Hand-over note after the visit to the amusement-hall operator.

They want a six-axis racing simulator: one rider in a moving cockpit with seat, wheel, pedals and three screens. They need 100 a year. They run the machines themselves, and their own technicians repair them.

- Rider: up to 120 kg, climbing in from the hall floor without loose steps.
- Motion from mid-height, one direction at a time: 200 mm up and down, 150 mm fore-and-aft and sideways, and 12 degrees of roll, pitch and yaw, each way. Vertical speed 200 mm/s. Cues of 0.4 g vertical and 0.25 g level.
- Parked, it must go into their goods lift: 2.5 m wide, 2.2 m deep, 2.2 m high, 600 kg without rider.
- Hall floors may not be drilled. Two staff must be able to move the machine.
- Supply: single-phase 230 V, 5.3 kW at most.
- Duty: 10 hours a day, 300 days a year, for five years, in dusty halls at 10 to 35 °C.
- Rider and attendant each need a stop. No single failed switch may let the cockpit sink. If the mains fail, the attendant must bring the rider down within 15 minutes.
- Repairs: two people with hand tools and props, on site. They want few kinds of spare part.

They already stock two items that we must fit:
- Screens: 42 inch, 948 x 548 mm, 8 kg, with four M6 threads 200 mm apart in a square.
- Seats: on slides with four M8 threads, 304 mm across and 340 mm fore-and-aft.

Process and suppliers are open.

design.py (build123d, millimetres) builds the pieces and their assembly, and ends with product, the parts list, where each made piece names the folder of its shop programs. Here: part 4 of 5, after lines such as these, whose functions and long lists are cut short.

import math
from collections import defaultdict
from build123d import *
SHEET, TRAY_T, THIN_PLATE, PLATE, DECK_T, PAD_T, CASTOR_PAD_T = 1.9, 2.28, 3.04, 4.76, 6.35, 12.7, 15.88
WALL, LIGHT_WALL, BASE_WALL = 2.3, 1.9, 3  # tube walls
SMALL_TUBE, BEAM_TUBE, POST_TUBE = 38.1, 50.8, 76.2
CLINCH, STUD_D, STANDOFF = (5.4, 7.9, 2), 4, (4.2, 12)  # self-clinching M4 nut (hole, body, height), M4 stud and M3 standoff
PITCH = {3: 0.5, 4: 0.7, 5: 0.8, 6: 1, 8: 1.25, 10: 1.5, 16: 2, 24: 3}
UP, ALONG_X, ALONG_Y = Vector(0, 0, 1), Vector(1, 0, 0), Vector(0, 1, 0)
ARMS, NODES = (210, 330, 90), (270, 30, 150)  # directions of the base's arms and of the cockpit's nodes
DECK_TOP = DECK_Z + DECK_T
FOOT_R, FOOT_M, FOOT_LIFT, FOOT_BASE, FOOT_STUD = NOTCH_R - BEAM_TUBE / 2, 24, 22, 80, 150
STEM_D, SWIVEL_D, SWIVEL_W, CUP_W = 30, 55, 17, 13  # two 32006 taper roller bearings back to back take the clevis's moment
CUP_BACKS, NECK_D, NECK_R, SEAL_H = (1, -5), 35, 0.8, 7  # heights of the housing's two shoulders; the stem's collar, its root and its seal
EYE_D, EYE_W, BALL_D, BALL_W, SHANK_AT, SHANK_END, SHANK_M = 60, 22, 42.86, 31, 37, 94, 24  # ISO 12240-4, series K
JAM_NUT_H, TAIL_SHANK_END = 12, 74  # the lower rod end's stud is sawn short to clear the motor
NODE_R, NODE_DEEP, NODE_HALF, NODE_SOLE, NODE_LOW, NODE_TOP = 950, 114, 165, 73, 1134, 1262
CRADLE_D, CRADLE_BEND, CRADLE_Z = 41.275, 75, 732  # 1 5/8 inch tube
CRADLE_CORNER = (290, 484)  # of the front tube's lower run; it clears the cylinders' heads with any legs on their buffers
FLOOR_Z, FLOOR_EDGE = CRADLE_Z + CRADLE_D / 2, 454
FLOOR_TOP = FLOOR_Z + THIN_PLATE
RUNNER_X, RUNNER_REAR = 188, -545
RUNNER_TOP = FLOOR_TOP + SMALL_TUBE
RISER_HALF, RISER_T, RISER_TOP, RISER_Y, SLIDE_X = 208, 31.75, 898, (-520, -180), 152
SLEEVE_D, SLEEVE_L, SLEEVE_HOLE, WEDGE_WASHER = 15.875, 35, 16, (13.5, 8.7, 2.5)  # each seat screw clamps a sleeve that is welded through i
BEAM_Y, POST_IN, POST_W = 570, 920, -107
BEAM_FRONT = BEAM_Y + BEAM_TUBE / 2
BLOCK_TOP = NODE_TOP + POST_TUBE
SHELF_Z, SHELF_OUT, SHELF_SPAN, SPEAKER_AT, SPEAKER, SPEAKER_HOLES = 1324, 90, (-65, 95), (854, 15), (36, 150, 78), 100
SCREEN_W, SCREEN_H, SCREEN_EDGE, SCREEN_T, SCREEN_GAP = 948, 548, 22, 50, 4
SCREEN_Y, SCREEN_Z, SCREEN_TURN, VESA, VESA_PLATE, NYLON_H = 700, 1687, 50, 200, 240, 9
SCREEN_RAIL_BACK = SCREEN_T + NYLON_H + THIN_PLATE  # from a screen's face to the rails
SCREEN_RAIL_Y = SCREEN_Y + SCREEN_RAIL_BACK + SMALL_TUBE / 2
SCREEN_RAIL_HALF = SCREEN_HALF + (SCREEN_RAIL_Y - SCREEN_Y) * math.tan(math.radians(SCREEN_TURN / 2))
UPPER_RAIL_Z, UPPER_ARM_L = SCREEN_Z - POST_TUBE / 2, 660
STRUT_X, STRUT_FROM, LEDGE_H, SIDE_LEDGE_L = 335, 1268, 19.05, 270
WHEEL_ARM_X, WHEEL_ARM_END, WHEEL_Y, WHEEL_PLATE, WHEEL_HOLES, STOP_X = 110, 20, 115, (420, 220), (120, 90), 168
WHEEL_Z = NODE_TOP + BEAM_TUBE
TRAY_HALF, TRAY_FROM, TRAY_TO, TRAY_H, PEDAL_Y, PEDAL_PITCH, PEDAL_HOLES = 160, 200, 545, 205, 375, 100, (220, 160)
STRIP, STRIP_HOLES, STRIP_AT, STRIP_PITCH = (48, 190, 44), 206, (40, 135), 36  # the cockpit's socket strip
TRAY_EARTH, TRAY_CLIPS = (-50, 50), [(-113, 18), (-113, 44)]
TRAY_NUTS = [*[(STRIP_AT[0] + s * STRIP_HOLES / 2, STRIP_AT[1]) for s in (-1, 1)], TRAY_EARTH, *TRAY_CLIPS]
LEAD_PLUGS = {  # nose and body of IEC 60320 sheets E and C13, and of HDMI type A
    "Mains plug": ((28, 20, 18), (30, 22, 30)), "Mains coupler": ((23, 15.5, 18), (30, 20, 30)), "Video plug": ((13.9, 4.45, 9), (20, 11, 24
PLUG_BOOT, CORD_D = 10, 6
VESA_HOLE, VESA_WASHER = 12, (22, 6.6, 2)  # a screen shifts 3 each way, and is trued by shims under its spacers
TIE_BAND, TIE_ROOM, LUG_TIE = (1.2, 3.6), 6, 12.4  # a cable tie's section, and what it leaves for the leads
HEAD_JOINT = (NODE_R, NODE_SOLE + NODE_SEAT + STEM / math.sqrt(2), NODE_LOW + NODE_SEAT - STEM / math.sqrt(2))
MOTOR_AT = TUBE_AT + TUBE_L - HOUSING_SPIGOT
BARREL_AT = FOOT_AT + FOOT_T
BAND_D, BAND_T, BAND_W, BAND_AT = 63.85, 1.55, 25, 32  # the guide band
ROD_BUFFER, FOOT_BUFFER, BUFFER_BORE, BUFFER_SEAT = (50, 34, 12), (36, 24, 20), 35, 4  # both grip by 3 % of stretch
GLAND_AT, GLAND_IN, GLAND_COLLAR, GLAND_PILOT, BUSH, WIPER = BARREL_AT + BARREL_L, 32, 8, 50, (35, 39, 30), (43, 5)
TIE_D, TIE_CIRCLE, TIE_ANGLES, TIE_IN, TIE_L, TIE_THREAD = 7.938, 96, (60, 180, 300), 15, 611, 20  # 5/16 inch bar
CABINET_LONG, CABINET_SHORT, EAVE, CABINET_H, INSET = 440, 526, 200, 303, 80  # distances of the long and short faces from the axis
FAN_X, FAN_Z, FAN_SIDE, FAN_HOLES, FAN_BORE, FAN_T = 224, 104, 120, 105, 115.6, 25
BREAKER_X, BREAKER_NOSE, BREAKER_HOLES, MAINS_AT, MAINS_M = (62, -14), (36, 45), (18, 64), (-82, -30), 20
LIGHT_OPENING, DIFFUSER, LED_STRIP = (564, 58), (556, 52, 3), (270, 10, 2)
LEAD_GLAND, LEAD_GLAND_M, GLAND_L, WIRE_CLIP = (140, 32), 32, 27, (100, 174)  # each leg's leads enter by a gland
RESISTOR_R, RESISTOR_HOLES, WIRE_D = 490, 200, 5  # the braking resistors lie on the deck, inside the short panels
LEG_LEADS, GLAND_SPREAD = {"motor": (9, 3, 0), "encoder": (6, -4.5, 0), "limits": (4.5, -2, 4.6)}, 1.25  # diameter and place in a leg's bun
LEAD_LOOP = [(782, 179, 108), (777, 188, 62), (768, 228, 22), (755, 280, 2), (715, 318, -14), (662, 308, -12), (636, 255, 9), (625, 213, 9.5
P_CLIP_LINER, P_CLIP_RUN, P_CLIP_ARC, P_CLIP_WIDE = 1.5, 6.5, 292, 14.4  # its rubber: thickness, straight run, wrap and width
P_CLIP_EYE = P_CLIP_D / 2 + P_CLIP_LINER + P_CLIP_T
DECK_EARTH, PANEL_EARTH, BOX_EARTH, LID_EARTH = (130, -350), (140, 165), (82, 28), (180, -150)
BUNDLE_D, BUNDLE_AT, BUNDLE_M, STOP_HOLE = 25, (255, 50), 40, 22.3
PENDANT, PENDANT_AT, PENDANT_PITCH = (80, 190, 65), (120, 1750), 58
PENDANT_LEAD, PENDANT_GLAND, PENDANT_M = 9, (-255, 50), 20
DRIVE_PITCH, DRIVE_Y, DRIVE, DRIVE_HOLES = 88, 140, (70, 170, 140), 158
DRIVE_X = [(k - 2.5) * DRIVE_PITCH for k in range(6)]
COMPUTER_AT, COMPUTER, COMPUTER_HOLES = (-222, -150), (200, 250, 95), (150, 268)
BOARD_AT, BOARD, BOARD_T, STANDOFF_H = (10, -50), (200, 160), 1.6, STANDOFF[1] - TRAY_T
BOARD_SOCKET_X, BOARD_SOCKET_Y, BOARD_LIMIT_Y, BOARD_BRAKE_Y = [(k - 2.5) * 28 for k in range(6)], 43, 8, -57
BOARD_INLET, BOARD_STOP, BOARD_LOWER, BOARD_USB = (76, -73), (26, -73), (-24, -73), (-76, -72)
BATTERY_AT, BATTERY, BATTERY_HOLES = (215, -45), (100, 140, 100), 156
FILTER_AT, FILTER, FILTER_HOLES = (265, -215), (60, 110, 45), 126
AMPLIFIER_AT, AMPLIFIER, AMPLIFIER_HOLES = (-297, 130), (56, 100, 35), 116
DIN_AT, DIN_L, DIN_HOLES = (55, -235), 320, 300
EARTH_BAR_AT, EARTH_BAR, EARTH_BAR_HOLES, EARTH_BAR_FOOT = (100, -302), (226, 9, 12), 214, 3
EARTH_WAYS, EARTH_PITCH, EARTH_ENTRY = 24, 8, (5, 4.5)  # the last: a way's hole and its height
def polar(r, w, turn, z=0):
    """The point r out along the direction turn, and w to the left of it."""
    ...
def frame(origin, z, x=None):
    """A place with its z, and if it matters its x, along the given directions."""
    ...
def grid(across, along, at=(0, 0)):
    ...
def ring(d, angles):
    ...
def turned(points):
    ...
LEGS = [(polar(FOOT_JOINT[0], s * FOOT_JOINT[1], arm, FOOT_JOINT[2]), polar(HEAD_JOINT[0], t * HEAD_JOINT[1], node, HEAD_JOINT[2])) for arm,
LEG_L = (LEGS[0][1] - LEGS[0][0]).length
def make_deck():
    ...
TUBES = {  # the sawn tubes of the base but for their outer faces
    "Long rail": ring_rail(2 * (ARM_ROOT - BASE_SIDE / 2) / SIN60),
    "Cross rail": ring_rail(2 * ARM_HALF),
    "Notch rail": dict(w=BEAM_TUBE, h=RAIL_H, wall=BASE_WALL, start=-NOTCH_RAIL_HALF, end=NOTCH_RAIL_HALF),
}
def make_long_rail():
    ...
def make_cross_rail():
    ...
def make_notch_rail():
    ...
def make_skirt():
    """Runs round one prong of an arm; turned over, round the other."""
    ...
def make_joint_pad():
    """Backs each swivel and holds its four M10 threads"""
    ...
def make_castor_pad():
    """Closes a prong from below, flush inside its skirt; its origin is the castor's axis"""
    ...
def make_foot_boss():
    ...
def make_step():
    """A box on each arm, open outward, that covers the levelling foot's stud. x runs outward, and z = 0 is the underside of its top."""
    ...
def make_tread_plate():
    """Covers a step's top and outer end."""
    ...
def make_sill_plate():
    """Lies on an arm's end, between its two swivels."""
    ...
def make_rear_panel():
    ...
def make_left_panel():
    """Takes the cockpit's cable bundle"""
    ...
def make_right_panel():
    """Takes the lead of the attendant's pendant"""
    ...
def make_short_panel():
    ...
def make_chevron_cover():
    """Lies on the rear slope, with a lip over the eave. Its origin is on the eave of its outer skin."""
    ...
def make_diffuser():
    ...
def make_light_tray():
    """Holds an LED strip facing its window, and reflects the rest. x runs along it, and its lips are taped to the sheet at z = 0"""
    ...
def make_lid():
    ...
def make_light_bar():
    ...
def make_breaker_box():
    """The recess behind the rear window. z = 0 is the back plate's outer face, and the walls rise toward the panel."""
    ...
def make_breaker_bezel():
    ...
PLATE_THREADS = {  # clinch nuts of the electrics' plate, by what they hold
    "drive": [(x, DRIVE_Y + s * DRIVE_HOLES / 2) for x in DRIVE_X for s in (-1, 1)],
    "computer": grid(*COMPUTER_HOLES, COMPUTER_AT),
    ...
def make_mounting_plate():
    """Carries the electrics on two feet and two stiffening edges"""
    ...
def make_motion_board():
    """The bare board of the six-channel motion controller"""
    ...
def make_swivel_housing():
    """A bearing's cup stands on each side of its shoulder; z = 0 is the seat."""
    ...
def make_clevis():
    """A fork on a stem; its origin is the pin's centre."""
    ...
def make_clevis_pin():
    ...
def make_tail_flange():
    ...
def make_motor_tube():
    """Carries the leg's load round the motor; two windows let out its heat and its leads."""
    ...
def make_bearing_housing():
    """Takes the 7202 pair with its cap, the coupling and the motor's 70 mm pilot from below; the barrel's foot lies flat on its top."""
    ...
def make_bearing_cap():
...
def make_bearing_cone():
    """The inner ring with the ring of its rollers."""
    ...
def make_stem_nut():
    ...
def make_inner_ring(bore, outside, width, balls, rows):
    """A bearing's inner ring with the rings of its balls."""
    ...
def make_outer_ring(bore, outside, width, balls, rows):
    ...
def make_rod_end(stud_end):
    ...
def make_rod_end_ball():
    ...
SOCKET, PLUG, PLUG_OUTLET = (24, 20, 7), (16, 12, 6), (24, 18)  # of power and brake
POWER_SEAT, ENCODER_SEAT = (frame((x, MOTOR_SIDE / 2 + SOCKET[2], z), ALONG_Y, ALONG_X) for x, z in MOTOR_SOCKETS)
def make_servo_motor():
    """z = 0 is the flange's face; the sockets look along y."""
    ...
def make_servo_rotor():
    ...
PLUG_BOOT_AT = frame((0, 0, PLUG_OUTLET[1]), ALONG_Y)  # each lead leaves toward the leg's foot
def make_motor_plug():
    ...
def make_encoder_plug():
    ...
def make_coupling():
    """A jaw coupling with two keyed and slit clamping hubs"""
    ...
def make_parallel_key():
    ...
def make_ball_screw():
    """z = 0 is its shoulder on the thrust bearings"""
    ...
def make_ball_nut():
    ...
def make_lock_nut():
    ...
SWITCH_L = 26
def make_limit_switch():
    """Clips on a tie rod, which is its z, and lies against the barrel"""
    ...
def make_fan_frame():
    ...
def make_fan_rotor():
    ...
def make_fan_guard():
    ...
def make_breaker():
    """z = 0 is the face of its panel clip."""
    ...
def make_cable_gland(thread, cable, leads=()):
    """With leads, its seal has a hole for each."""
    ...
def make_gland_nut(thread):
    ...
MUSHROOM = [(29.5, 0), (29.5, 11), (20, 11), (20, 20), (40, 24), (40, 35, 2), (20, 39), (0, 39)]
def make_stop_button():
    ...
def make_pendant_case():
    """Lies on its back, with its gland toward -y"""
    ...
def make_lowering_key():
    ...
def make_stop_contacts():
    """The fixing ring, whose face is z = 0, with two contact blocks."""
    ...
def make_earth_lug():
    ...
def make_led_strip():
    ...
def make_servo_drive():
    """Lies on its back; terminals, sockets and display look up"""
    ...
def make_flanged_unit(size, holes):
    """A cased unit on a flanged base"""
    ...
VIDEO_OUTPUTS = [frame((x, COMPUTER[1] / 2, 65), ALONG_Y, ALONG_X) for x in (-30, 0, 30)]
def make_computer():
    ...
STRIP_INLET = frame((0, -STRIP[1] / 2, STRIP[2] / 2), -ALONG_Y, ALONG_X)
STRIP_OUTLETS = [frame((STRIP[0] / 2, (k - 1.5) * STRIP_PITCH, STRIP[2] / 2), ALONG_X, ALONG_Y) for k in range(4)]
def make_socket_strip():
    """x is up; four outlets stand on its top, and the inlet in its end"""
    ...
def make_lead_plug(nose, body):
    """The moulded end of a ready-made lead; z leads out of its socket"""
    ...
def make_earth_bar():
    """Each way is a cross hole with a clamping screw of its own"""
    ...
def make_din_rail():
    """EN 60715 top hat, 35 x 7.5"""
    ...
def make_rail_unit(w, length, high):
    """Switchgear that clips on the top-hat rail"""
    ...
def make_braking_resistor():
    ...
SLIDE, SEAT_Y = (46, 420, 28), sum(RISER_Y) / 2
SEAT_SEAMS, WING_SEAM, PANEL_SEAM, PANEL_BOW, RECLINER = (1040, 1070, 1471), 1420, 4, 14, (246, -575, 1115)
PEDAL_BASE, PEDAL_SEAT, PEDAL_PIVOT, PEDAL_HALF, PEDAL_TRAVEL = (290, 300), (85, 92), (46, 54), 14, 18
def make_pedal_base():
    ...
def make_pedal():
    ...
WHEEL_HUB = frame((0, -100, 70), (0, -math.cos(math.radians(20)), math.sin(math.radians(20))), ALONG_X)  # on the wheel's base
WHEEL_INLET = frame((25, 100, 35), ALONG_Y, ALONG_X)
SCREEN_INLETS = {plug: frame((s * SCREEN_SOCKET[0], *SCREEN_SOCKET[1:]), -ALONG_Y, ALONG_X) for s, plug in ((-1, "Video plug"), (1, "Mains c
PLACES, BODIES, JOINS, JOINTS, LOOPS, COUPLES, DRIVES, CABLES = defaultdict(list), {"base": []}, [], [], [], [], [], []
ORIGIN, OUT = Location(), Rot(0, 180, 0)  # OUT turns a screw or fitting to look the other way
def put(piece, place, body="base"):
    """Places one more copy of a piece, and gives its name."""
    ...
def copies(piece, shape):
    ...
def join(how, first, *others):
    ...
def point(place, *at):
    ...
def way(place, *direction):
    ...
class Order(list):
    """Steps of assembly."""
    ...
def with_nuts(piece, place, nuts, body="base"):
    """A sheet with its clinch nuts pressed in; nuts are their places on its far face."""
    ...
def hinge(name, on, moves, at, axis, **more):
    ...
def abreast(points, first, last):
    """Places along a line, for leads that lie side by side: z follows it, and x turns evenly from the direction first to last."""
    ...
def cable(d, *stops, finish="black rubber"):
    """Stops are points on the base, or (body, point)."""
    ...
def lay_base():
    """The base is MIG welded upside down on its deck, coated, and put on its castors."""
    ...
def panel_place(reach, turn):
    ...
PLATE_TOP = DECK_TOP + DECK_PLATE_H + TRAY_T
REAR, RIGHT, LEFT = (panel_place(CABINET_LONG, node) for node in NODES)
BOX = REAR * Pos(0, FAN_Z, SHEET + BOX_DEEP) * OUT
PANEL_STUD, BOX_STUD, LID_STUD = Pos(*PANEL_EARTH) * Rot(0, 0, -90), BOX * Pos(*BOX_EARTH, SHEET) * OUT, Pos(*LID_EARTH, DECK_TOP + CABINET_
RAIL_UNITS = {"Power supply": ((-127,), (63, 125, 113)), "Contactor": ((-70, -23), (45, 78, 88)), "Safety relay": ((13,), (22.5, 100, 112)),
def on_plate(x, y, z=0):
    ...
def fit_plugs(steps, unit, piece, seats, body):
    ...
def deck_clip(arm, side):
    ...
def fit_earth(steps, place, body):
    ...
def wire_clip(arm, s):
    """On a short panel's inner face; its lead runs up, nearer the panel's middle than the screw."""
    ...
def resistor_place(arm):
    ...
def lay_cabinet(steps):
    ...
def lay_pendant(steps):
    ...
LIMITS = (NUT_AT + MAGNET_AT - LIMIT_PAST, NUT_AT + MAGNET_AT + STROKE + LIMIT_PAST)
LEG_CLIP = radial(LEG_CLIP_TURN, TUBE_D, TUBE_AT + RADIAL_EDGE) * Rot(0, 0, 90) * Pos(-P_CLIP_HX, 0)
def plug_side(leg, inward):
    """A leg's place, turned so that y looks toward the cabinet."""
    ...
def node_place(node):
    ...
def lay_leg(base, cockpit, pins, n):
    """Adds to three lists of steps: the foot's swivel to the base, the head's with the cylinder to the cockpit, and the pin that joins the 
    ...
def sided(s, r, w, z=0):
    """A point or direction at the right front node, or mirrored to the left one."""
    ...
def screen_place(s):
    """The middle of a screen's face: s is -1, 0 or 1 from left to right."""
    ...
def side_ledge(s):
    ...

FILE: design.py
def lay_cockpit_frame():
    """MIG welded in a jig that locates the six seats, then coated."""
    steps = Order()
    part = lambda piece, place, side=None, travel=60: steps.fit(put(piece, place, "cockpit"), side, travel)
    floor = part("Floor plate", Pos(0, 0, FLOOR_Z))
    rails = [part("Floor rail", Rot(0, 0, node - 90) * Pos(0, FLOOR_EDGE - CRADLE_D / 2, CRADLE_Z), -UP) for node in NODES]
    tubes = [part("Cradle tube", Rot(0, 0, arm - 90) * Pos(0, CRADLE_CORNER[1], CRADLE_Z), polar(1, 0, arm)) for arm in ARMS]
    join("weld", floor, *rails, *tubes)
    tops = {}
    for k, node in enumerate(NODES):
        pair, box, place, out = (tubes[k], tubes[(k + 1) % 3]), Order(), node_place(node), polar(1, 0, node)
        join("weld", rails[k], *pair)
        wrap = box.fit(put("Node wrap", place, "cockpit"))
        pads = [box.fit(put("Joint pad", place * node_seat(s) * Pos(0, 0, -PLATE - PAD_T), "cockpit"), UP, 130) for s in (-1, 1)]
        back = box.fit(put("Node back", place * frame((-NODE_DEEP / 2, 0, 0), ALONG_X, ALONG_Y), "cockpit"), -out)
        tops[node] = box.fit(put("Node top", place * Pos(0, 0, NODE_TOP - NODE_LOW - PLATE), "cockpit"), UP)
        steps.unit(f"node {node}", box, out, 150)
        face = part("Node face", place * frame((NODE_DEEP / 2 - THIN_PLATE, 0, 0), ALONG_X, ALONG_Y), out)  # closes the box once the tubes are welded inside it
        join("weld", wrap, *pads, back, face, tops[node])
        join("weld", tops[node], back, face, *pair)
        join("weld", back, *pair)
    runners = [part("Runner", frame((s * RUNNER_X, RUNNER_REAR, FLOOR_TOP + SMALL_TUBE / 2), UP, ALONG_Y), UP) for s in (-1, 1)]
    folded, tray = with_nuts("Pedal tray", Pos(0, PEDAL_Y, FLOOR_TOP), [frame((x, TRAY_TO - TRAY_T, FLOOR_TOP + z), -ALONG_Y) for x, z in TRAY_NUTS], "cockpit")
    steps.unit("pedal tray", folded, UP)
    join("weld", floor, *runners, tray)
    for y in RISER_Y:
        posts = [part("Riser post", frame((s * (RISER_HALF - RISER_T / 2), y, RUNNER_TOP), ALONG_Y * -s, UP), UP) for s in (-1, 1)]
        bar = part("Riser bar", frame((0, y, RISER_TOP - RISER_T / 2), -ALONG_Y, ALONG_X), UP)
        join("weld", bar, *posts, *[part("Riser sleeve", Pos(s * SLIDE_X, y, RISER_TOP - SLEEVE_L), UP) for s in (-1, 1)])
        for post, runner in zip(posts, runners):
            join("weld", post, runner)
    posts = [part("Wheel post", frame((s * RUNNER_X, BEAM_Y, RUNNER_TOP), ALONG_Y, UP), ALONG_Y) for s in (-1, 1)]
    beam = part("Front beam", Pos(0, BEAM_Y, NODE_TOP + BEAM_TUBE / 2), UP)
    arms = [part("Wheel arm", frame((s * WHEEL_ARM_X, WHEEL_ARM_END, WHEEL_Z - SMALL_TUBE / 2), UP, ALONG_Y), UP) for s in (-1, 1)]
    join("weld", beam, *posts, *arms)
    join("weld", part("Wheel plate", Pos(0, WHEEL_Y, WHEEL_Z), UP), *arms)
    levels, middle = (BLOCK_TOP + POST_TUBE / 2, SCREEN_Z), POST_IN + POST_TUBE / 2
    struts, ends = [], {}
    for s, node, post, runner in zip((-1, 1), (150, 30), posts, runners):
        join("weld", post, runner)
        block = part("Node block", frame(sided(s, middle, POST_W + POST_TUBE / 2, NODE_TOP + POST_TUBE / 2), UP, sided(s, 0, 1)), UP)
        tall = part("Screen post", frame(sided(s, middle, POST_W, NODE_TOP), sided(s, 1, 0), UP), UP)
        cap = part("Post cap", frame(sided(s, middle, POST_W, UPPER_RAIL_Z - THIN_PLATE), UP, sided(s, 1, 0)), UP)
        lug = part("Cable lug", frame(sided(s, POST_IN + POST_TUBE + LUG[0] / 2, LUG_W, LUG_Z), sided(s, 0, 1), sided(s, 1, 0)), sided(s, 1, 0))
        shelf = part("Speaker shelf", frame(sided(s, POST_IN, SPEAKER_AT[1], SHELF_Z), UP, sided(s, 1, 0)), sided(s, -1, 0))
        ends[s] = [part(piece, frame((s * SCREEN_RAIL_HALF, SCREEN_RAIL_Y, z), UP * s, Vector(s * ARM_WAY.X, ARM_WAY.Y)), UP) for piece, z in zip(("Lower arm", "Upper arm"), levels)]
        stay = part("Strut stay", frame((s * STRUT_X, BEAM_FRONT, STRUT_FROM + SMALL_TUBE / 2), UP, ALONG_Y), UP)
        struts.append(part("Screen strut", frame((s * STRUT_X, STRUT_Y, STRUT_FROM), ALONG_Y, UP), ALONG_Y))
        join("weld", block, tops[node], beam, shelf, ends[s][0])
        join("weld", tall, tops[node], block, cap, lug, ends[s][0])
        join("weld", cap, ends[s][1])
        join("weld", ends[s][0], part("Side ledge", side_ledge(s), way(side_ledge(s), 0, -1, 0)))
        join("weld", stay, beam, struts[-1])
    rails = [part("Screen rail", Pos(0, SCREEN_RAIL_Y, z), ALONG_Y) for z in levels]
    for k, rail in enumerate(rails):
        join("weld", rail, ends[-1][k], ends[1][k], *struts)
    join("weld", part("Screen ledge", Pos(0, SCREEN_Y, SCREEN_Z - SCREEN_H / 2 - 1), -ALONG_Y), *struts)
    for s, rail in ((-1, ends[-1][1]), (0, rails[1]), (1, ends[1][1])):
        join("weld", rail, part("Screen plate", screen_place(s) * Pos(0, 0, -SCREEN_RAIL_BACK), way(screen_place(s), 0, 0, 1)))

    def plug(piece, tube, far):
        kind, number = tube.rsplit("-", 1)
        place = PLACES[kind][int(number) - 1] * frame((TUBES[kind]["end"] * far, 0, 0), ALONG_X * (2 * far - 1), ALONG_Y)
        join("press", tube, part(piece, place, way(place, 0, 0, 1), 20))

    for k, s in enumerate((-1, 1)):
        for piece, tube, far in (("Runner plug", runners[k], 0), ("Runner plug", runners[k], 1), ("Arm plug", arms[k], 0), ("Strut plug", struts[k], 0), ("Strut plug", struts[k], 1), ("Block plug", f"Node block-{k + 1}", 1), ("Rail plug", ends[s][1], 1)):
            plug(piece, tube, far)
    return steps


WHEEL = Pos(0, WHEEL_Y, WHEEL_Z + THIN_PLATE)
PEDALS = Pos(0, PEDAL_Y, FLOOR_TOP + TRAY_T)
SOCKET_STRIP = frame((STRIP_AT[0], TRAY_TO, FLOOR_TOP + STRIP_AT[1]), ALONG_Y, UP)
COCKPIT_EARTH, *BUNDLE_CLIPS = (frame((x, TRAY_TO, FLOOR_TOP + z), ALONG_Y, UP * s) for (x, z), s in zip((TRAY_EARTH, *TRAY_CLIPS), (1, -1, -1)))
RIDER_STOP = WHEEL * Pos(STOP_X, -60)


def speaker_place(s):
    return frame(sided(s, *SPEAKER_AT, SHELF_Z + DECK_T), UP, sided(s, 1, 0))


def ties(s):
    """The cable ties of one side, by what they go round: z follows the leads, and y points to the face that they lie on."""
    tie = lambda at, along, face: frame(at, along, face.cross(along))
    arm, lug = Vector(s * ARM_WAY.X, ARM_WAY.Y), LUG_HOLES[0][0] + LUG[0] / 2 + POST_IN + POST_TUBE
    return {
        "Wheel post": [tie((s * RUNNER_X, BEAM_Y, z), UP, ALONG_Y) for z in (1100, 1190)],
        "Strut stay": [tie((s * STRUT_X, 680, STRUT_FROM + SMALL_TUBE / 2), ALONG_Y, UP)],
        "Wheel arm": [tie((s * WHEEL_ARM_X, y, WHEEL_Z - SMALL_TUBE / 2), -ALONG_Y, -UP) for y in (480, 320)],
        "Lower arm": [tie((*tuple(point(side_ledge(s), 0, SCREEN_RAIL_BACK + SMALL_TUBE / 2))[:2], BLOCK_TOP + POST_TUBE / 2), arm, -UP)],
        "Cable lug": [tie(sided(s, lug + LUG_TIE / 2 + 0.3, LUG_W + THIN_PLATE / 2, LUG_Z + LUG_HOLES[0][1]), UP, sided(s, 0, -1))],
    }


def lay_cockpit_fittings(steps):
    part = lambda piece, place: put(piece, place, "cockpit")
    pivots = {name: PEDALS * Pos(x, *PEDAL_PIVOT) for name, x in (("clutch pedal", -PEDAL_PITCH), ("brake pedal", 0), ("throttle pedal", PEDAL_PITCH))}
    steps.fit([part("Pedal base", PEDALS), *[put("Pedal", pivot, name) for name, pivot in pivots.items()]], UP, 250)
    for name, pivot in pivots.items():  # a spring inside the unit brings each pedal back
        hinge(name, "cockpit", name, pivot.position, -ALONG_X, range=[0, PEDAL_TRAVEL], holds_by="hand")
    steps.screws("Cap screw M6x16", [Pos(x, y, FLOOR_Z) * OUT for x, y in grid(*PEDAL_HOLES, (0, PEDAL_Y))], "cockpit", 100)
    strip = steps.fit(part("Socket strip", SOCKET_STRIP), ALONG_Y)
    steps.screws("Button screw M4x8", [SOCKET_STRIP * Pos(0, s * STRIP_HOLES / 2, 2) for s in (-1, 1)], "cockpit")
    fit_earth(steps, COCKPIT_EARTH, "cockpit")
    fit_plugs(steps, strip, "Mains coupler", [SOCKET_STRIP * STRIP_INLET], "cockpit")
    fit_plugs(steps, strip, "Mains plug", [SOCKET_STRIP * seat for seat in STRIP_OUTLETS], "cockpit")
    steps.screws("Bundle clip", BUNDLE_CLIPS, "cockpit")
    steps.screws("Button screw M4x8", [clip * Pos(0, 0, 1.6) for clip in BUNDLE_CLIPS], "cockpit")
    belt = Pos(0, RECLINER[1] + 38, RECLINER[2] + 40)
    slides = [part("Seat slide", Pos(s * SLIDE_X, SEAT_Y, RISER_TOP)) for s in (-1, 1)]
    steps.fit([part("Seat", ORIGIN), part("Lap belt", belt), *slides, part("Slide bar", Pos(0, SEAT_Y + SLIDE[1] / 2, RISER_TOP + SLIDE[2] / 2))], UP + ALONG_Y * 0.1, 500)
    sleeves = [Pos(s * SLIDE_X, y, RISER_TOP - SLEEVE_L) * OUT for s in (-1, 1) for y in RISER_Y]
    steps.screws("Wedge washer", sleeves, "cockpit", 10)
    steps.screws("Cap screw M8x50", [at * Pos(0, 0, WEDGE_WASHER[2]) for at in sleeves], "cockpit", 55)  # 25 N m
    hub = WHEEL * WHEEL_HUB
    base, wheel = steps.fit([part("Wheel base", WHEEL), put("Steering wheel", hub, "steering wheel")], UP, 200)
    hinge("steering", "cockpit", "steering wheel", hub.position, way(hub, 0, 0, 1), holds_by=[base, wheel])  # stops inside the unit end it at 450 degrees each way
    steps.screws("Cap screw M6x16", [WHEEL * Pos(*at, -THIN_PLATE) * OUT for at in grid(*WHEEL_HOLES)], "cockpit", 110)
    fit_plugs(steps, base, "Mains coupler", [WHEEL * WHEEL_INLET], "cockpit")
    steps.fit(part("Stop button", RIDER_STOP), UP)
    steps.fit(part("Stop contacts", RIDER_STOP * Pos(0, 0, -THIN_PLATE)), -UP, 20)
    for s in (-1, 1):
        steps.fit(part("Speaker", speaker_place(s)), sided(s, -1, 0), 100)
        steps.screws("Cap screw M5x12", [speaker_place(s) * Pos(0, y, -DECK_T) * OUT for y in (-SPEAKER_HOLES / 2, SPEAKER_HOLES / 2)], "cockpit", 20)
    for s in (0, -1, 1):
        place, screen = screen_place(s), Order()

        def hang(into, y):
            back = [place * Pos(x, y, -SCREEN_RAIL_BACK) * OUT for x in (-VESA / 2, VESA / 2)]
            into.screws("Screen washer", back, "cockpit", 10)
            into.screws("Cap screw M6x25", [at * Pos(0, 0, VESA_WASHER[2]) for at in back], "cockpit", 27)

        monitor, _ = screen.fit([part("Screen", place), part("Screen glass", place * Pos(0, 3))])
        join("glue", monitor, *screen.screws("Nylon spacer", [place * Pos(*at, -SCREEN_T) * OUT for at in grid(VESA, VESA)], "cockpit", 20))
        for plug, seat in SCREEN_INLETS.items():
            fit_plugs(screen, monitor, plug, [place * seat], "cockpit")
        hang(screen, VESA / 2)
        steps.unit(f"screen {s + 2}", screen, UP, 600)
        hang(steps, -VESA / 2)
    for k, s in enumerate((-1, 1), 1):
        for tube, places in ties(s).items():
            names = [part({"Lower arm": "Long tie", "Cable lug": "Lug tie"}.get(tube, "Cable tie"), place) for place in places]
            join("tie", f"{tube}-{k}", *names)
            steps.append({"put": names, "in_place": "tied"})


# Supply rails and what hangs on them but for the cord, the legs' loops and the cockpit's bundle:
#   230 V, 25 A: cord (3 x 2.5 mm2), gland, breaker 1 (C25 with 30 mA trip, which guards everything), mains filter, two contactors in series, six servo drives in a chain (4 mm2).
#   230 V, 6 A: from breaker 1 through breaker 2 (C6) to the terminal block, and on to the computer, the 24 V supply and, by a cord in the bundle, the cockpit's socket strip.
#     Each screen and the wheel has a cord of its own from the strip; 4 A in all.
#   24 V, 10 A: power supply, battery module, terminal block. On it hang the safety relay and contactor coils (0.6 A), the motion board (six brakes of 0.4 A, fused at 4 A),
#     the six drives' logic (3 A), the amplifier (1.4 A), two fans and five LED strips; 8.4 A in all.
#     When the mains fail, each drive closes its brake, and the battery keeps this rail up for 20 minutes.
#   5 V and 3.3 V, 0.5 A: made on the motion board for its controller and line drivers.
#   Motor n: servo drive n, U V W and earth, 4 A rated and 12 A peak, with the brake's pair in the same 9 mm lead (1.5 mm2).
#   Brake n opens only through three switches in series: the safety relay's contact, a transistor that drive n's own brake output holds on, and the controller's,
#     which a pull-down and a watchdog turn off whenever the controller isn't running.
#   Lowering key: a hold-to-run input of the board, which feeds no brake and bypasses none of the three switches. While it is held, after a reset, the drives park the cockpit
#     at 20 mm/s. Without mains the controller lets one leg down at a time on its drive's dynamic brake, by setting that drive's brake output over RS-485: the longest first,
#     and only while its encoder shows it shortening slowly. A leg that pulls stays braked until the others have loaded it, and one whose drive doesn't answer stays braked.
#   Encoder n: the encoder socket of drive n, by a shielded 6 mm lead; the board reads all six absolute positions from the drives over RS-485.
#   Limit switches of leg n: NC, each on its own core of a three-core lead to plug n of the board. The third core is 0 V, so each closed switch draws 7 mA
#     from one of drive n's two travel-inhibit inputs, whose common is on 24 V.
#   Step, direction, enable, alarm, brake output, limits and RS-485: D-sub n of the board to drive n. Poses: USB from the computer. On the board a TVS array guards each of the two pairs.
#   Video: an HDMI lead from the computer to each screen. Wheel: a USB lead; the pedals plug into the wheel. Sound: the computer to the amplifier, and a pair to each speaker.
#   Each braking resistor serves two drives' common bus; its thermal cut-out lies in the safety relay's first channel.
#   The rider's stop button and the pendant's: two NC channels into the safety relay, which drops both contactors and the brakes' 24 V. It closes again only at a press of
#     the pendant's reset button, which is in series with both contactors' mirror contacts, so a welded one is found.
#   Earth: the cord's core goes to the earth bar. One wire to a way leads on to the mounting plate, the deck, the six panels, the breaker box, the lid, the six drives,
#     the filter, the 24 V supply and the cockpit; the earth cores of the computer's cord and the socket strip's take two more, and two ways are spare.
#   The coat is masked under each earth lug. Each leg is earthed through its motor's lead.
WAYS, WAY_PITCH = {"live": 0, "neutral": 2, "24 V": 4, "0 V": 8}, 11  # the terminal block's first way of each kind; those of a kind are bridged
LEG_DRIVE = (0, 5, 4, 3, 2, 1)  # which drive of the row serves each leg


def on_board(x, y, z=10):
    return on_plate(BOARD_AT[0] + x, BOARD_AT[1] + y, STANDOFF_H + BOARD_T + z)


def on_drive(k, x, y, z=0):
    return on_plate(DRIVE_X[k] + x, DRIVE_Y + y, DRIVE[2] + z)


def on_computer(x, y, z=0):
    return on_plate(COMPUTER_AT[0] + x, COMPUTER_AT[1] + y, COMPUTER[2] + z)


def on_amplifier(x, y, z=0):
    return on_plate(AMPLIFIER_AT[0] + x, AMPLIFIER_AT[1] + y, AMPLIFIER[2] + z)


def on_rail(name, y, z=0, x=0, k=0):
    """A terminal of a unit on the rail; y is -1 for its rear row and 1 for its front row."""
    places, (_, length, high) = RAIL_UNITS[name]
    return on_plate(DIN_AT[0] + places[k] + x, DIN_AT[1] + y * (length / 4 + 11), 0.7 * high + z)


def on_block(kind, clamp, z=0):
    """Each way has two clamps. A clamp takes one wire, or two thin ones in a twin ferrule."""
    return on_rail("Terminal block", (-1, 1)[clamp % 2], z, (WAYS[kind] + clamp // 2 + 0.5) * WAY_PITCH - RAIL_UNITS["Terminal block"][1][0] / 2)


def off_earth_bar(k, high=40):
    """Out of the earth bar's way k, and up behind it."""
    x, y = EARTH_BAR_AT[0] + (k - (EARTH_WAYS - 1) / 2) * EARTH_PITCH, EARTH_BAR_AT[1]
    return [on_plate(x, y - out, EARTH_ENTRY[1] + z) for out, z in ((0, 0), (6, 0), (16, 4), (20, 14), (20, high))]


def across(start, end, high):
    """From start on, level above the drives, and down to a terminal."""
    level = [Vector(*tuple(start + (end - start) * f)[:2], PLATE_TOP + high) for f in (0.1, 0.5, 0.9)]
    return [start, *level, Vector(end.X, end.Y, PLATE_TOP + high - 35), end]


def wire_leg(n, leg, arm, side):
    """The three leads are gripped together on the leg, on the deck and in the cabinet's wall, so only the loop between the two clips moves."""
    barrel, k, turned_in, clip, wall = f"barrel {n}", LEG_DRIVE[n - 1], plug_side(leg, side), deck_clip(arm, side), panel_place(CABINET_SHORT, arm)
    at = lambda r, w, z: polar(r, side * w, arm, DECK_TOP + z)
    on_leg = lambda *xyz: (barrel, point(turned_in, *xyz))
    through = lambda place, s: [point(place, 0, s * y, P_CLIP_EYE) for y in (P_CLIP_WIDE / 2, -P_CLIP_WIDE / 2)]
    (w, z), along_wall = LEAD_GLAND, way(wall, 1, 0, 0)
    outside = [*through(turned_in * LEG_CLIP, -1), *[at(*p) for p in LEAD_LOOP], *through(clip, side), at(596, w + 19, z - 16), at(576, w + 5, z - 5)]
    inside = [at(CABINET_SHORT + GLAND_L + 5, w, z), at(CABINET_SHORT + GLAND_L, w, z), at(CABINET_SHORT - 12, w, z), at(CABINET_SHORT - 20, w, z), at(450, w - 8, z + 50), at(405, w - 15, z + 160)]
    loop, entry = abreast(outside, way(turned_in, -1, 0, 0), along_wall), abreast(inside, along_wall, along_wall)

    def lead(name, start, end):
        d, x, y = LEG_LEADS[name]
        held = [(barrel if j < 2 else "base", point(place, x, y)) for j, place in enumerate(loop)]
        rise = [point(place, GLAND_SPREAD * x, GLAND_SPREAD * y) for place in entry]
        near, far = (Vector(p.X, p.Y, PLATE_TOP + 215 + d) for p in (rise[-1], end))  # over the drives
        ahead = (far - near).normalized() * 45
        cable(d, *start, *held, *rise, near + ahead, near + ahead * 1.5, far - ahead * 1.5, far - ahead, far - UP * 45, far - UP * 65, end)

    for name, seat, terminal in (("motor", POWER_SEAT, (-20, -50, 0)), ("encoder", ENCODER_SEAT, (8, -52, -4))):
        boot = Pos(0, 0, MOTOR_AT) * seat * PLUG_BOOT_AT
        lead(name, [on_leg(*point(boot, 0, 0, PLUG_OUTLET[0]))], on_drive(k, *terminal))
    (low, high), turn = LIMITS, TIE_ANGLES[1 - side]
    beside = lambda r, by, z: (barrel, point(leg, *polar(r, 0, turn + side * by, z)))
    cable(LEG_LEADS["limits"][0], beside(39, 0, high - SWITCH_L / 2), beside(39, 0, low + SWITCH_L / 2))
    down = [beside(39, 0, low - SWITCH_L / 2), beside(44, 10, low - 26), beside(60, 20, BARREL_AT + 3), beside(72, 24, BARREL_AT - 40)]
    spare = [on_leg(side * (4 - j), 88 - 19 * math.cos(j * math.pi / 4), MOTOR_AT - 19 * math.sin(j * math.pi / 4)) for j in range(9)]  # a turn that lets the switches be shifted
    lead("limits", [*down, *spare, on_leg(0, 78, 155), on_leg(1, 78, 110)], on_board(BOARD_SOCKET_X[k], BOARD_LIMIT_Y))
    cable(6, on_board(BOARD_SOCKET_X[k], BOARD_SOCKET_Y + 10, 12), on_board(BOARD_SOCKET_X[k], BOARD_SOCKET_Y + 20, 140), on_drive(k, 8, -25, 40), on_drive(k, 8, -10, -4), finish="grey plastic")
    cable(4, on_board(BOARD_SOCKET_X[k], BOARD_BRAKE_Y), on_board(BOARD_SOCKET_X[k] + 8, BOARD_BRAKE_Y + 10, 160), on_drive(k, -28, -75, 35), on_drive(k, -20, -60), finish="red plastic")  # brake pair, into the motor's lead


def wire_cabinet():
    inside = lambda x, y, z: point(BOX, x, y, z)
    tail = lambda lug: point(lug, 16, 0, 1)

    def link(d, a, b, high=45, finish="black rubber"):
        top = max(a.Z, b.Z) + high
        cable(d, a, *[Vector(*tuple(a + (b - a) * f)[:2], top) for f in (0.15, 0.85)], b, finish=finish)

    x, y = -MAINS_AT[0], MAINS_AT[1]
    main, second = (-at for at in BREAKER_X)
    cord = [inside(x, y - 10, -70), inside(x, y, -25), inside(x, y, -12), inside(x, y, 24), inside(x, y, 30), inside(x - 8, y - 14, 85), inside(x - 25, y - 95, 140), inside(x - 32, y - 150, 146)]
    cable(11, inside(main, -40, -30), inside(main, -62, -42), inside(0, -62, -85), *cord, finish="dark grey rubber")
    cable(5, inside(main, 40, -45), inside((main + second) / 2, 58, -45), inside(second, 40, -45))
    filter_end = lambda s: on_plate(FILTER_AT[0], FILTER_AT[1] + s * 48, FILTER[2])
    link(8, inside(main, 40, -30), filter_end(-1), 60)
    link(8, filter_end(1), on_rail("Contactor", -1, k=1), 85)
    link(8, on_rail("Contactor", 1, k=1), on_rail("Contactor", -1), 60)
    link(8, on_rail("Contactor", 1), on_drive(0, -20, 20), 45)
    for k in range(5):
        link(7, on_drive(k, -20, 22), on_drive(k + 1, -20, 14), 35)
    for k in (0, 2, 4):  # each pair of drives shares its bus
        link(5, on_drive(k, -20, -5), on_drive(k + 1, -20, -2), 28)
    cable(6, inside(second, -40, -30), inside(second + 20, -64, -34), inside(second + 62, -40, -44), on_block("live", 0, 55) + Vector(0, -36), on_block("live", 0, 25), on_block("live", 0))
    cable(6, on_block("live", 1), on_block("live", 1, 70), on_rail("Safety relay", 0, 75), on_rail("Power supply", -1, 60, 15), on_rail("Power supply", -1, x=-11))
    link(6, on_block("live", 2), on_computer(85, -95), 60)

    earth = lambda *stops: cable(4, *stops, finish="green plastic")
    earth(*off_earth_bar(9, 22), *cord[1:])  # the cord's earth core
    for k, lug in ((23, Pos(on_plate(*PLATE_THREADS["earth"][0]))), (13, Pos(*DECK_EARTH, DECK_TOP)), (20, REAR * PANEL_STUD * Pos(0, 0, SHEET)), (10, BOX_STUD * Pos(0, 0, SHEET))):
        earth(*off_earth_bar(k, 25), point(lug, 16, 0, 55), tail(lug))
    for k, place in zip((11, 17, 7, 22, 12), (LEFT, RIGHT, *(panel_place(CABINET_SHORT, arm) for arm in ARMS))):
        stud, rise = place * PANEL_STUD * Pos(0, 0, SHEET), off_earth_bar(k, 135)
        start, end = rise[-1] + UP * 40, point(stud, -35, 0, 105)
        earth(*rise, *[start + (end - start) * f for f in (0.15, 0.5, 0.9, 1)], point(stud, 10, 0, 60), point(stud, 30, 0, 18), tail(stud))  # over the drives
    lid_lug = tail(LID_STUD * Pos(0, 0, SHEET))
    earth(*off_earth_bar(18, 110), lid_lug + Vector(-90, 40, -90), lid_lug + Vector(-40, 120, -70), lid_lug + Vector(0, 40, -45), lid_lug)  # long enough to lift the lid
    for k, end in (*enumerate((on_rail("Power supply", -1, x=11), *(on_drive(j, -20, -36) for j in range(6)))), (19, filter_end(-1) - ALONG_X * 18)):
        *rise, top = off_earth_bar(k, 130)
        earth(*rise, *across(top, end, 185))

    battery = lambda x: on_plate(BATTERY_AT[0] + x, BATTERY_AT[1] - 55, BATTERY[2])
    lights = [strip * Rot(0, 0, 0 if k == 1 else 180) * Pos(3 - LED_STRIP[0] / 2, 0, 0.6) for k, strip in enumerate(PLACES["LED strip"])]  # the chevrons' two are fed at their outer ends
    for s, pole, finish in ((-1, "24 V", "red plastic"), (1, "0 V", "black plastic")):
        link(4, on_rail("Power supply", 1, x=11 * s), battery(20 + 7 * s), 40, finish)
        link(4, battery(7 * s - 20), on_block(pole, 1), 30, finish)
        link(4, on_block(pole, 0), on_rail("Safety relay", 1, x=2 * s), 45, finish)
        cable(4, on_block(pole, 2), *across(on_block(pole, 2, 110), on_drive(5, -20, 4 + 2 * s), 185), finish=finish)
        link(4, on_block(pole, 3), on_board(BOARD_INLET[0] + 2.5 * s, BOARD_INLET[1]), 35, finish)
        for x in (1.5 * s - FAN_X, 1.5 * s + FAN_X):
            cable(2, point(REAR, x, FAN_Z + FAN_SIDE / 2, 14), point(REAR, x, FAN_Z + 78, 45), on_block(pole, 4, 135), on_block(pole, 4), finish=finish)
        for end, clamp in zip(lights, (6, 6, 5, 7, 7)):  # out of the tray's open end
            cable(2, point(end, 0, 1.5 * s, 0), point(end, -14, 1.5 * s, 3), point(end, -32, 1.5 * s, -4), *across(point(end, -36, 1.5 * s, -30), on_block(pole, clamp), 190), finish=finish)
        cable(2, on_amplifier(3 * s, -42), *across(on_amplifier(3 * s, -42, 115), on_block(pole, 5), 180), finish=finish)
    for k in range(5):  # the drives' 24 V
        link(5, on_drive(k, -20, 4), on_drive(k + 1, -20, 9), 22, "red plastic")
    for k in (0, 1):  # coil and mirror contact
        link(5, on_rail("Safety relay", -1), on_rail("Contactor", -1, x=-11, k=k), 25, "red plastic")
    link(4, on_rail("Safety relay", 1, x=5), on_board(*BOARD_STOP), 30, "red plastic")
    link(5, on_computer(85, 20), on_board(*BOARD_USB), 25)
    link(4, on_computer(-90, 115), on_amplifier(-16, -42), 25)
    eye = clip_eye(WIRE_D)
    for arm, k in zip(ARMS, (0, 5, 3)):  # each resistor's pair and its cut-out's rise along the panel
        for s, end, finish in ((-1, on_drive(k, -20, -15), "black rubber"), (1, on_rail("Safety relay", 1, x=-5), "yellow plastic")):
            held = [point(wire_clip(arm, s), s * rise, eye.Y, eye.Z + lean) for rise, lean in ((-100, 4), (-15, 0), (6, 0), (10, 0), (36, 14), (56, 50))]
            start = [point(resistor_place(arm), s * (RESISTOR_HOLES / 2 - 12 + out), 8 + out, z) for out, z in ((0, 12), (10, 30))]
            cable(WIRE_D, *start, *held[:-1], *across(held[-1], end, 205), finish=finish)
    gland = lambda z: point(RIGHT, *PENDANT_GLAND, z)
    for end in (on_rail("Safety relay", 1, x=-5), on_board(*BOARD_LOWER)):  # stop and reset, and the key's pair
        cable(4, gland(22), gland(50), gland(75) + UP * 40, *across(gland(85) + UP * 160, end, 210), finish="yellow plastic")
    lying, (x, y), coil = PENDANT_LEAD / 2, PENDANT_AT, 170
    on_deck = [Vector(*at, DECK_TOP + lying + z) for *at, z in ((300, 520, 22), (262, 570, 4), (215, 640, 0.5), (170, 725, 0.5), (118, 780, 4), (112, 860, 4), (112, 925, 4), (112, 970, -40))]
    turns = [Vector(x, y - 400, lying + k * PENDANT_LEAD / 8) + polar(coil, 0, 45 * k - 90) for k in range(1, 28)]
    cable(PENDANT_LEAD, gland(22), gland(-GLAND_L), gland(-35), *on_deck, (112, 985, 50), (114, 1040, lying), (140, 1130, lying), *turns, (x + 30, y - 200, 34), (x, y - PENDANT[1] / 2 - 40, PENDANT[2] / 2))


def wire_cockpit():
    """Nine leads run unbroken from the cabinet to the cockpit, side by side in a wrap-round sleeve."""
    gland = lambda z, aside=0, up=0: point(LEFT, BUNDLE_AT[0] + aside, BUNDLE_AT[1] + up, z)
    gathered = [on_plate(-215, 85, 195), on_plate(-195, 270, 205), gland(85, -20, 130), gland(60, 0, 22)]
    # the sleeve lies in a rolling loop of four diameters' radius beside the cabinet, which pays out as the cockpit rises
    loop = [gland(22), gland(-20), gland(-GLAND_L), gland(-86, -24, -8), gland(-110, -84, -15), gland(-105, -270, -20), gland(-100, -375, 85), gland(-90, -270, 190), gland(-85, -20, 190), Vector(-240, 572, 495), Vector(-220, 578, 605)]
    eye = clip_eye(BUNDLE_D)
    hung = [Vector(-172, 568, 690), *[point(BUNDLE_CLIPS[0], down, eye.Y, eye.Z) for down in (14, 6)], point(BUNDLE_CLIPS[1], -15, eye.Y, eye.Z)]
    aboard = lambda points: [("cockpit", Vector(*p)) for p in points]
    cable(BUNDLE_D, *loop, *aboard(hung))
    places, lanes = abreast([*gathered, *loop, *hung], ALONG_X, ALONG_X), [(0, 0), *ring(15, range(0, 360, 45))]

    def lead(d, lane, below, above, finish="black rubber"):
        run = [point(place, *lanes[lane]) for place in places]
        cable(d, *below, *run[:-len(hung)], *aboard([*run[-len(hung):], *above]), finish=finish)

    def off_plug(plug, seat):
        return [point(seat, 0, 0, LEAD_PLUGS[plug][1][2] + PLUG_BOOT + out) for out in (0, 6)]

    def under(s, tube, d, aside, face=SMALL_TUBE / 2):
        """Through the ties of one tube; aside is measured outward."""
        return [point(tie, aside * s * math.copysign(1, way(tie, 1, 0, 0).X), face + d / 2, along) for tie in ties(s)[tube] for along in (-8, 8)]

    lift = lambda terminal: [terminal, Vector(terminal.X, terminal.Y, PLATE_TOP + 165)]
    rise = lambda s, d, aside: [(s * (165 + aside), 600, 1035), *under(s, "Wheel post", d, aside)]
    over = lambda s, d, aside: [*rise(s, d, aside), (s * (232 + aside), 606, 1262), (s * (292 + aside), 608, 1312), *under(s, "Strut stay", d, aside - 6)]
    back = lambda s, d, aside: [*rise(s, d, aside), (s * (162 + aside), 596, 1238), (s * (130 + aside), 560, 1252), *under(s, "Wheel arm", d, aside + 12)]
    fan = lambda s, lane: [(-140 - 4 * lane, 580, 900)] if s < 0 else [(-85, 600, 875 + 4 * lane), (60, 604, 935 + 4 * lane)]  # from the sleeve toward a post

    def to_screen(k, plug):
        """A side screen's two leads go up its own side, and the middle screen's go one up each."""
        place, seat = screen_place(k), SCREEN_INLETS[plug]
        x, _, z = seat.position
        s, end = k or math.copysign(1, x), off_plug(plug, place * seat)[::-1]
        if not k:
            return [*over(s, CORD_D, -3), (s * 308, 716, 1314), (s * 200, 745, 1350), (s * 70, 745, 1385), point(place, x, -245, z), *end]
        aside = math.copysign(3.1, s * x)
        round_post = [sided(s, POST_IN + POST_TUBE + 12 + aside, w, high) for w, high in ((175, 1316), (60, 1308), (-80, 1308), (-132, 1330))]
        return [*over(s, CORD_D, 6.2 + aside), (s * (350 + aside), 711 - aside, 1315), (s * 440, 735 - aside, 1322), (s * 510, 760 + aside, 1320), *under(s, "Lower arm", CORD_D, aside, POST_TUBE / 2), *round_post,
                *under(s, "Cable lug", CORD_D, aside, THIN_PLATE / 2), point(place, s * (76 + aside), -268, -152), point(place, s * (82 + aside), -254, -120), point(place, s * (72 + aside), -250 + aside, -58), point(place, x + s * 12, -235, z - 3), *end]

    lead(7, 0, lift(on_block("live", 3)), off_plug("Mains coupler", SOCKET_STRIP * STRIP_INLET)[::-1])
    lead(4, 8, [*off_earth_bar(8, 135), on_plate(30, -260, 185)], [(-105, 562, 850), (-65, 558, 852), point(COCKPIT_EARTH, 15, 0, 1)], "green plastic")
    stop = [(130, 200, 1250), point(RIDER_STOP, 0, 20, -72), point(RIDER_STOP, 0, 0, -THIN_PLATE - 44)]
    lead(5, 7, lift(on_rail("Safety relay", -1, x=-5)), [*fan(1, 7), *back(1, 5, -15), *stop], "yellow plastic")
    to_wheel = lambda aside: [(-105 - aside, 275, 1268), (-80 - aside, 262, 1292)]
    lead(4, 4, lift(on_computer(60, 110)), [*fan(-1, 4), *back(-1, 4, -9), *to_wheel(-9), point(WHEEL, -45, 130, 28), point(WHEEL, -40, 100, 35)])
    cable(4, *aboard([point(PEDALS, -50, 135, PEDAL_SEAT[1]), (-60, 515, 965), (-100, 560, 1000), *back(-1, 4, -14), *to_wheel(-14), point(WHEEL, -25, 130, 28), point(WHEEL, -15, 100, 35)]))
    outlets = [off_plug("Mains plug", SOCKET_STRIP * seat) for seat in STRIP_OUTLETS]
    cable(CORD_D, *aboard([*outlets[3], *back(1, CORD_D, -9.3), (95, 280, 1269), (66, 288, 1286), (50, 305, 1325), (32, 290, 1348), *off_plug("Mains coupler", WHEEL * WHEEL_INLET)[::-1]]))
    for k, lane, output, outlet in zip((-1, 0, 1), (1, 3, 5), VIDEO_OUTPUTS, outlets):
        start = off_plug("Video plug", Pos(on_plate(*COMPUTER_AT)) * output)
        lead(CORD_D, lane, [*start, start[-1] + Vector(0, 24, 26), start[-1] + Vector(0, 30, 90)], [*fan(k or -1, lane), *to_screen(k, "Video plug")])
        cable(CORD_D, *aboard([*outlet, outlet[-1] + Vector((k or 1) * 14, 10, 30), *to_screen(k, "Mains coupler")]))
    for s, lane in ((-1, 2), (1, 6)):
        end = [point(speaker_place(s), -8, s * (SPEAKER[1] / 2 + out), z) for out, z in ((25, 30), (0, 35))]
        start = [on_amplifier(14, -42 + 4 * s), on_amplifier(14, -75 + 4 * s, 115)]
        lead(4, lane, start, [*fan(s, lane), *over(s, 4, 15), (s * 375, 702, 1320), (s * 450, 660, 1326), (s * 560, 575, 1335), *end])

def strokes(heave=0, surge=0, sway=0, roll=0, pitch=0, yaw=0):
    """How far each leg is out in a pose of the cockpit, which turns about the middle of its six joints.
    From mid-stroke it surges and sways 180, yaws 16 and pitches 15 degrees each way; it rolls 14.5 on the spot, and 15 with a shift of 45."""
    centre = UP * HEAD_JOINT[2]
    pose = Pos(centre + Vector(sway, surge, heave)) * Rot(pitch, roll, yaw)
    return {f"leg {n}": round((point(pose, *(head - centre)) - foot).length - LEG_L, 1) for n, (foot, head) in enumerate(LEGS, 1)}


RED, BLACK, ANODISED = "#c4101c paint", "black paint", "#1e1e21 anodised aluminium"
STEEL, MILD, ALUMINIUM = "mild steel S235", "steel DC01", "aluminium 6061-T6"


def made(names, material, finish, **more):
    return {name: {"folder": name.lower().replace(" ", "_"), "material": material, "finish": finish, **more} for name in names.split(", ")}


def bought(name, material, finish, grams, threads=(), **more):
    return {"bought": name, "material": material, "finish": finish, "grams": grams, **({"threads": list(threads)} if threads else {}), **more}


def thread(male, d, pitch, z0, z1, at=(0, 0)):
    return {"male": male, "d": d, "pitch": pitch, "from": [*at, z0], "to": [*at, z1]}


def tapped(d, z0, z1, places):
    return [thread(False, d, PITCH[d], z0, z1, at) for at in places]


if __name__ == "__main__":
    order = Order()
    order.unit("base", lay_base())
    lay_cabinet(order)
    cockpit, pins = lay_cockpit_frame(), Order()
    for n in range(1, 7):
        lay_leg(order, cockpit, pins, n)
    order.unit("cockpit frame with legs", cockpit, UP, 600)  # lowered from a hoist: the feet's forks stand upright, and lead the six eyes in
    order += pins
    lay_cockpit_fittings(order)
    pendant = lay_pendant(order)
    wire_cabinet()
    wire_cockpit()

    assembly = Compound(children=[
        *copies("Deck", make_deck()),  # Deck
        *copies("Joint pad", make_joint_pad()),  # Joint pad
        *copies("Long rail", make_long_rail()),  # Long rail
        *copies("Cross rail", make_cross_rail()),  # Cross rail
        *copies("Notch rail", make_notch_rail()),  # Notch rail
        *copies("Skirt", make_skirt()),  # Skirt
        *copies("Castor pad", make_castor_pad()),  # Castor pad
        *copies("Foot boss", make_foot_boss()),  # Foot boss
        *copies("Step", make_step()),  # Step
        *copies("Clinch nut", make_clinch_nut()),  # Clinch nut
        *copies("Castor stem", make_castor_stem()),  # Castor stem
        *copies("Castor fork", make_castor_fork()),  # Castor fork
        *copies("Castor wheel", make_castor_wheel()),  # Castor wheel
        *copies("Levelling foot", make_levelling_foot()),  # Levelling foot
        *copies("Foot nut", make_nut(FOOT_M, FOOT_NUT_H)),  # Foot nut
        *copies("Tread plate", make_tread_plate()),  # Tread plate
        *copies("Sill plate", make_sill_plate()),  # Sill plate
        *copies("Mounting plate", make_mounting_plate()),  # Mounting plate
        *copies("Standoff", make_ring(STANDOFF[0], 3, STANDOFF[1])),  # Standoff
        *copies("Top-hat rail", make_din_rail()),  # Top-hat rail
        *copies("Power supply", make_rail_unit(*RAIL_UNITS["Power supply"][1])),  # Power supply
        *copies("Contactor", make_rail_unit(*RAIL_UNITS["Contactor"][1])),  # Contactor
        *copies("Safety relay", make_rail_unit(*RAIL_UNITS["Safety relay"][1])),  # Safety relay
        *copies("Terminal block", make_rail_unit(*RAIL_UNITS["Terminal block"][1])),  # Terminal block
        *copies("Motion board", make_motion_board()),  # Motion board
        *copies("Servo drive", make_servo_drive()),  # Servo drive
        *copies("Computer", make_computer()),  # Computer
        *copies("Mains filter", make_flanged_unit(FILTER, (0, FILTER_HOLES))),  # Mains filter
        *copies("Battery", make_flanged_unit(BATTERY, (0, BATTERY_HOLES))),  # Battery
        *copies("Amplifier", make_flanged_unit(AMPLIFIER, (0, AMPLIFIER_HOLES))),  # Amplifier
        *copies("Earth bar", make_earth_bar()),  # Earth bar
        *copies("Earth lug", make_earth_lug()),  # Earth lug
        *copies("Lock washer", make_lock_washer()),  # Lock washer
        *copies("Rear panel", make_rear_panel()),  # Rear panel
        *copies("Clinch stud", make_clinch_stud()),  # Clinch stud
        *copies("Breaker box", make_breaker_box()),  # Breaker box
        *copies("Breaker bezel", make_breaker_bezel()),  # Breaker bezel
        *copies("Breaker", make_breaker()),  # Breaker
        *copies("Mains gland", make_cable_gland(MAINS_M, 11)),  # Mains gland
        *copies("Mains gland nut", make_gland_nut(MAINS_M)),  # Mains gland nut
        *copies("Fan frame", make_fan_frame()),  # Fan frame
        *copies("Fan rotor", make_fan_rotor()),  # Fan rotor
        *copies("Fan guard", make_fan_guard()),  # Fan guard
        *copies("Left panel", make_left_panel()),  # Left panel
        *copies("Right panel", make_right_panel()),  # Right panel
        *copies("Bundle gland", make_cable_gland(BUNDLE_M, BUNDLE_D)),  # Bundle gland
        *copies("Bundle gland nut", make_gland_nut(BUNDLE_M)),  # Bundle gland nut
        *copies("Pendant gland", make_cable_gland(PENDANT_M, PENDANT_LEAD)),  # Pendant gland
        *copies("Pendant gland nut", make_gland_nut(PENDANT_M)),  # Pendant gland nut
        *copies("Pendant case", make_pendant_case()),  # Pendant case
        *copies("Pendant stop", turned([(0, 0), *MUSHROOM])),  # Pendant stop
        *copies("Reset button", turned([(0, 0), *MUSHROOM[:2], (22, 11), (22, 13, 0.5), (0, 13)])),  # Reset button
        *copies("Lowering key", make_lowering_key()),  # Lowering key
        *copies("Stop button", make_stop_button()),  # Stop button
        *copies("Stop contacts", make_stop_contacts()),  # Stop contacts
        *copies("Short panel", make_short_panel()),  # Short panel
        *copies("Lead gland", make_cable_gland(LEAD_GLAND_M, 21, LEG_LEADS.values())),  # Lead gland
        *copies("Lead gland nut", make_gland_nut(LEAD_GLAND_M)),  # Lead gland nut
        *copies("Braking resistor", make_braking_resistor()),  # Braking resistor
        *copies("Wire clip", make_cable_clip(WIRE_D, 4)),  # Wire clip
        *copies("Chevron cover", make_chevron_cover()),  # Chevron cover
        *copies("Diffuser", make_diffuser()),  # Diffuser
        *copies("Light tray", make_light_tray()),  # Light tray
        *copies("LED strip", make_led_strip()),  # LED strip
        *copies("Lid", make_lid()),  # Lid
        *copies("Light bar", make_light_bar()),  # Light bar
        *copies("Lead clip", make_p_clip_band()),  # Lead clip
        *copies("Lead clip liner", make_p_clip_liner()),  # Lead clip liner
        *copies("Swivel housing", make_swivel_housing()),  # Swivel housing
        *copies("Swivel bearing outer", make_bearing_cup()),  # Swivel bearing outer
        *copies("Swivel bearing inner", make_bearing_cone()),  # Swivel bearing inner
        *copies("Swivel seal", make_lip_seal(NECK_D, SWIVEL_D, SEAL_H)),  # Swivel seal
        *copies("Stem nut", make_stem_nut()),  # Stem nut
        *copies("Clevis", make_clevis()),  # Clevis
        *copies("Bearing housing", make_bearing_housing()),  # Bearing housing
        *copies("Thrust bearing inner", make_inner_ring(*THRUST_BEARING)),  # Thrust bearing inner
        *copies("Thrust bearing outer", make_outer_ring(*THRUST_BEARING)),  # Thrust bearing outer
        *copies("Bearing cap", make_bearing_cap()),  # Bearing cap
        *copies("Barrel foot", make_barrel_foot()),  # Barrel foot
        *copies("Breather", make_breather()),  # Breather
        *copies("Foot buffer", make_ring(*FOOT_BUFFER)),  # Foot buffer
        *copies("Ball screw", make_ball_screw()),  # Ball screw
        *copies("Ball nut", make_ball_nut()),  # Ball nut
        *copies("Grease nipple", make_grease_nipple()),  # Grease nipple
        *copies("Tip guide", make_tip_guide()),  # Tip guide
        *copies("Piston", make_piston()),  # Piston
        *copies("Magnet", make_magnet()),  # Magnet
        *copies("Guide band", make_split_ring(BAND_D, BAND_ROOT, BAND_W, KEYWAY[0] + 2)),  # Guide band
        *copies("Rod", make_rod()),  # Rod
        *copies("Rod nut", make_rod_nut()),  # Rod nut
        *copies("Rod buffer", make_ring(*ROD_BUFFER)),  # Rod buffer
        *copies("Lock nut", make_lock_nut()),  # Lock nut
        *copies("Parallel key", make_parallel_key()),  # Parallel key
        *copies("Coupling", make_coupling()),  # Coupling
        *copies("Servo motor", make_servo_motor()),  # Servo motor
        *copies("Servo rotor", make_servo_rotor()),  # Servo rotor
        *copies("Hole plug", make_hole_plug()),  # Hole plug
        *copies("Motor tube", make_motor_tube()),  # Motor tube
        *copies("Tail flange", make_tail_flange()),  # Tail flange
        *copies("Tail rod end", make_rod_end(TAIL_SHANK_END)),  # Tail rod end
        *copies("Tail ball", make_rod_end_ball()),  # Tail ball
        *copies("Motor plug", make_motor_plug()),  # Motor plug
        *copies("Encoder plug", make_encoder_plug()),  # Encoder plug
        *copies("Key rail", make_key_rail()),  # Key rail
        *copies("Barrel", make_barrel()),  # Barrel
        *copies("Port plug", make_port_plug()),  # Port plug
        *copies("Tie rod", make_tie_rod()),  # Tie rod
        *copies("Limit switch", make_limit_switch()),  # Limit switch
        *copies("Gland", make_gland()),  # Gland
        *copies("Rod bush", make_ring(BUSH[1], BUSH[0], BUSH[2])),  # Rod bush
        *copies("Wiper", make_lip_seal(BUSH[0], *WIPER)),  # Wiper
        *copies("Head flange", make_head_flange()),  # Head flange
        *copies("Rod end", make_rod_end(SHANK_END)),  # Rod end
        *copies("Rod end ball", make_rod_end_ball()),  # Rod end ball
        *copies("Clevis pin", make_clevis_pin()),  # Clevis pin
        *copies("Floor plate", make_floor_plate()),  # Floor plate
        *copies("Floor rail", make_floor_rail()),  # Floor rail
        *copies("Cradle tube", make_cradle_tube()),  # Cradle tube
        *copies("Node wrap", make_node_wrap()),  # Node wrap
        *copies("Node back", make_node_back()),  # Node back
        *copies("Node top", make_node_top()),  # Node top
        *copies("Node face", make_node_face()),  # Node face
        *copies("Runner", make_runner()),  # Runner
        *copies("Pedal tray", make_pedal_tray()),  # Pedal tray
        *copies("Riser post", make_riser_post()),  # Riser post
        *copies("Riser bar", make_riser_bar()),  # Riser bar
        *copies("Riser sleeve", make_riser_sleeve()),  # Riser sleeve
        *copies("Wheel post", make_wheel_post()),  # Wheel post
        *copies("Front beam", make_front_beam()),  # Front beam
        *copies("Wheel arm", make_wheel_arm()),  # Wheel arm
        *copies("Wheel plate", make_wheel_plate()),  # Wheel plate
        *copies("Node block", make_node_block()),  # Node block
        *copies("Screen post", make_screen_post()),  # Screen post
        *copies("Post cap", make_post_cap()),  # Post cap
        *copies("Cable lug", make_cable_lug()),  # Cable lug
        *copies("Speaker shelf", make_speaker_shelf()),  # Speaker shelf
        *copies("Lower arm", make_lower_arm()),  # Lower arm
        *copies("Upper arm", make_upper_arm()),  # Upper arm
        *copies("Strut stay", make_strut_stay()),  # Strut stay
        *copies("Screen strut", make_screen_strut()),  # Screen strut
        *copies("Screen rail", make_screen_rail()),  # Screen rail
        *copies("Screen ledge", make_screen_ledge()),  # Screen ledge
        *copies("Side ledge", make_side_ledge()),  # Side ledge
        *copies("Screen plate", make_screen_plate()),  # Screen plate
        *copies("Runner plug", make_tube_plug(BEAM_TUBE, SMALL_TUBE, WALL)),  # Runner plug
        *copies("Arm plug", make_tube_plug(SMALL_TUBE, SMALL_TUBE, WALL)),  # Arm plug
        *copies("Strut plug", make_tube_plug(SMALL_TUBE, SMALL_TUBE, LIGHT_WALL)),  # Strut plug
        *copies("Block plug", make_tube_plug(POST_TUBE, POST_TUBE, WALL)),  # Block plug
        *copies("Rail plug", make_tube_plug(SMALL_TUBE, POST_TUBE, LIGHT_WALL)),  # Rail plug
        *copies("Pedal base", make_pedal_base()),  # Pedal base
        *copies("Pedal", make_pedal()),  # Pedal
        *copies("Socket strip", make_socket_strip()),  # Socket strip
        *copies("Mains plug", make_lead_plug(*LEAD_PLUGS["Mains plug"])),  # Mains plug
        *copies("Mains coupler", make_lead_plug(*LEAD_PLUGS["Mains coupler"])),  # Mains coupler
        *copies("Video plug", make_lead_plug(*LEAD_PLUGS["Video plug"])),  # Video plug
        *copies("Cable tie", make_cable_tie(SMALL_TUBE, SMALL_TUBE)),  # Cable tie
        *copies("Long tie", make_cable_tie(SMALL_TUBE, POST_TUBE)),  # Long tie
        *copies("Lug tie", make_cable_tie(LUG_TIE, THIN_PLATE)),  # Lug tie
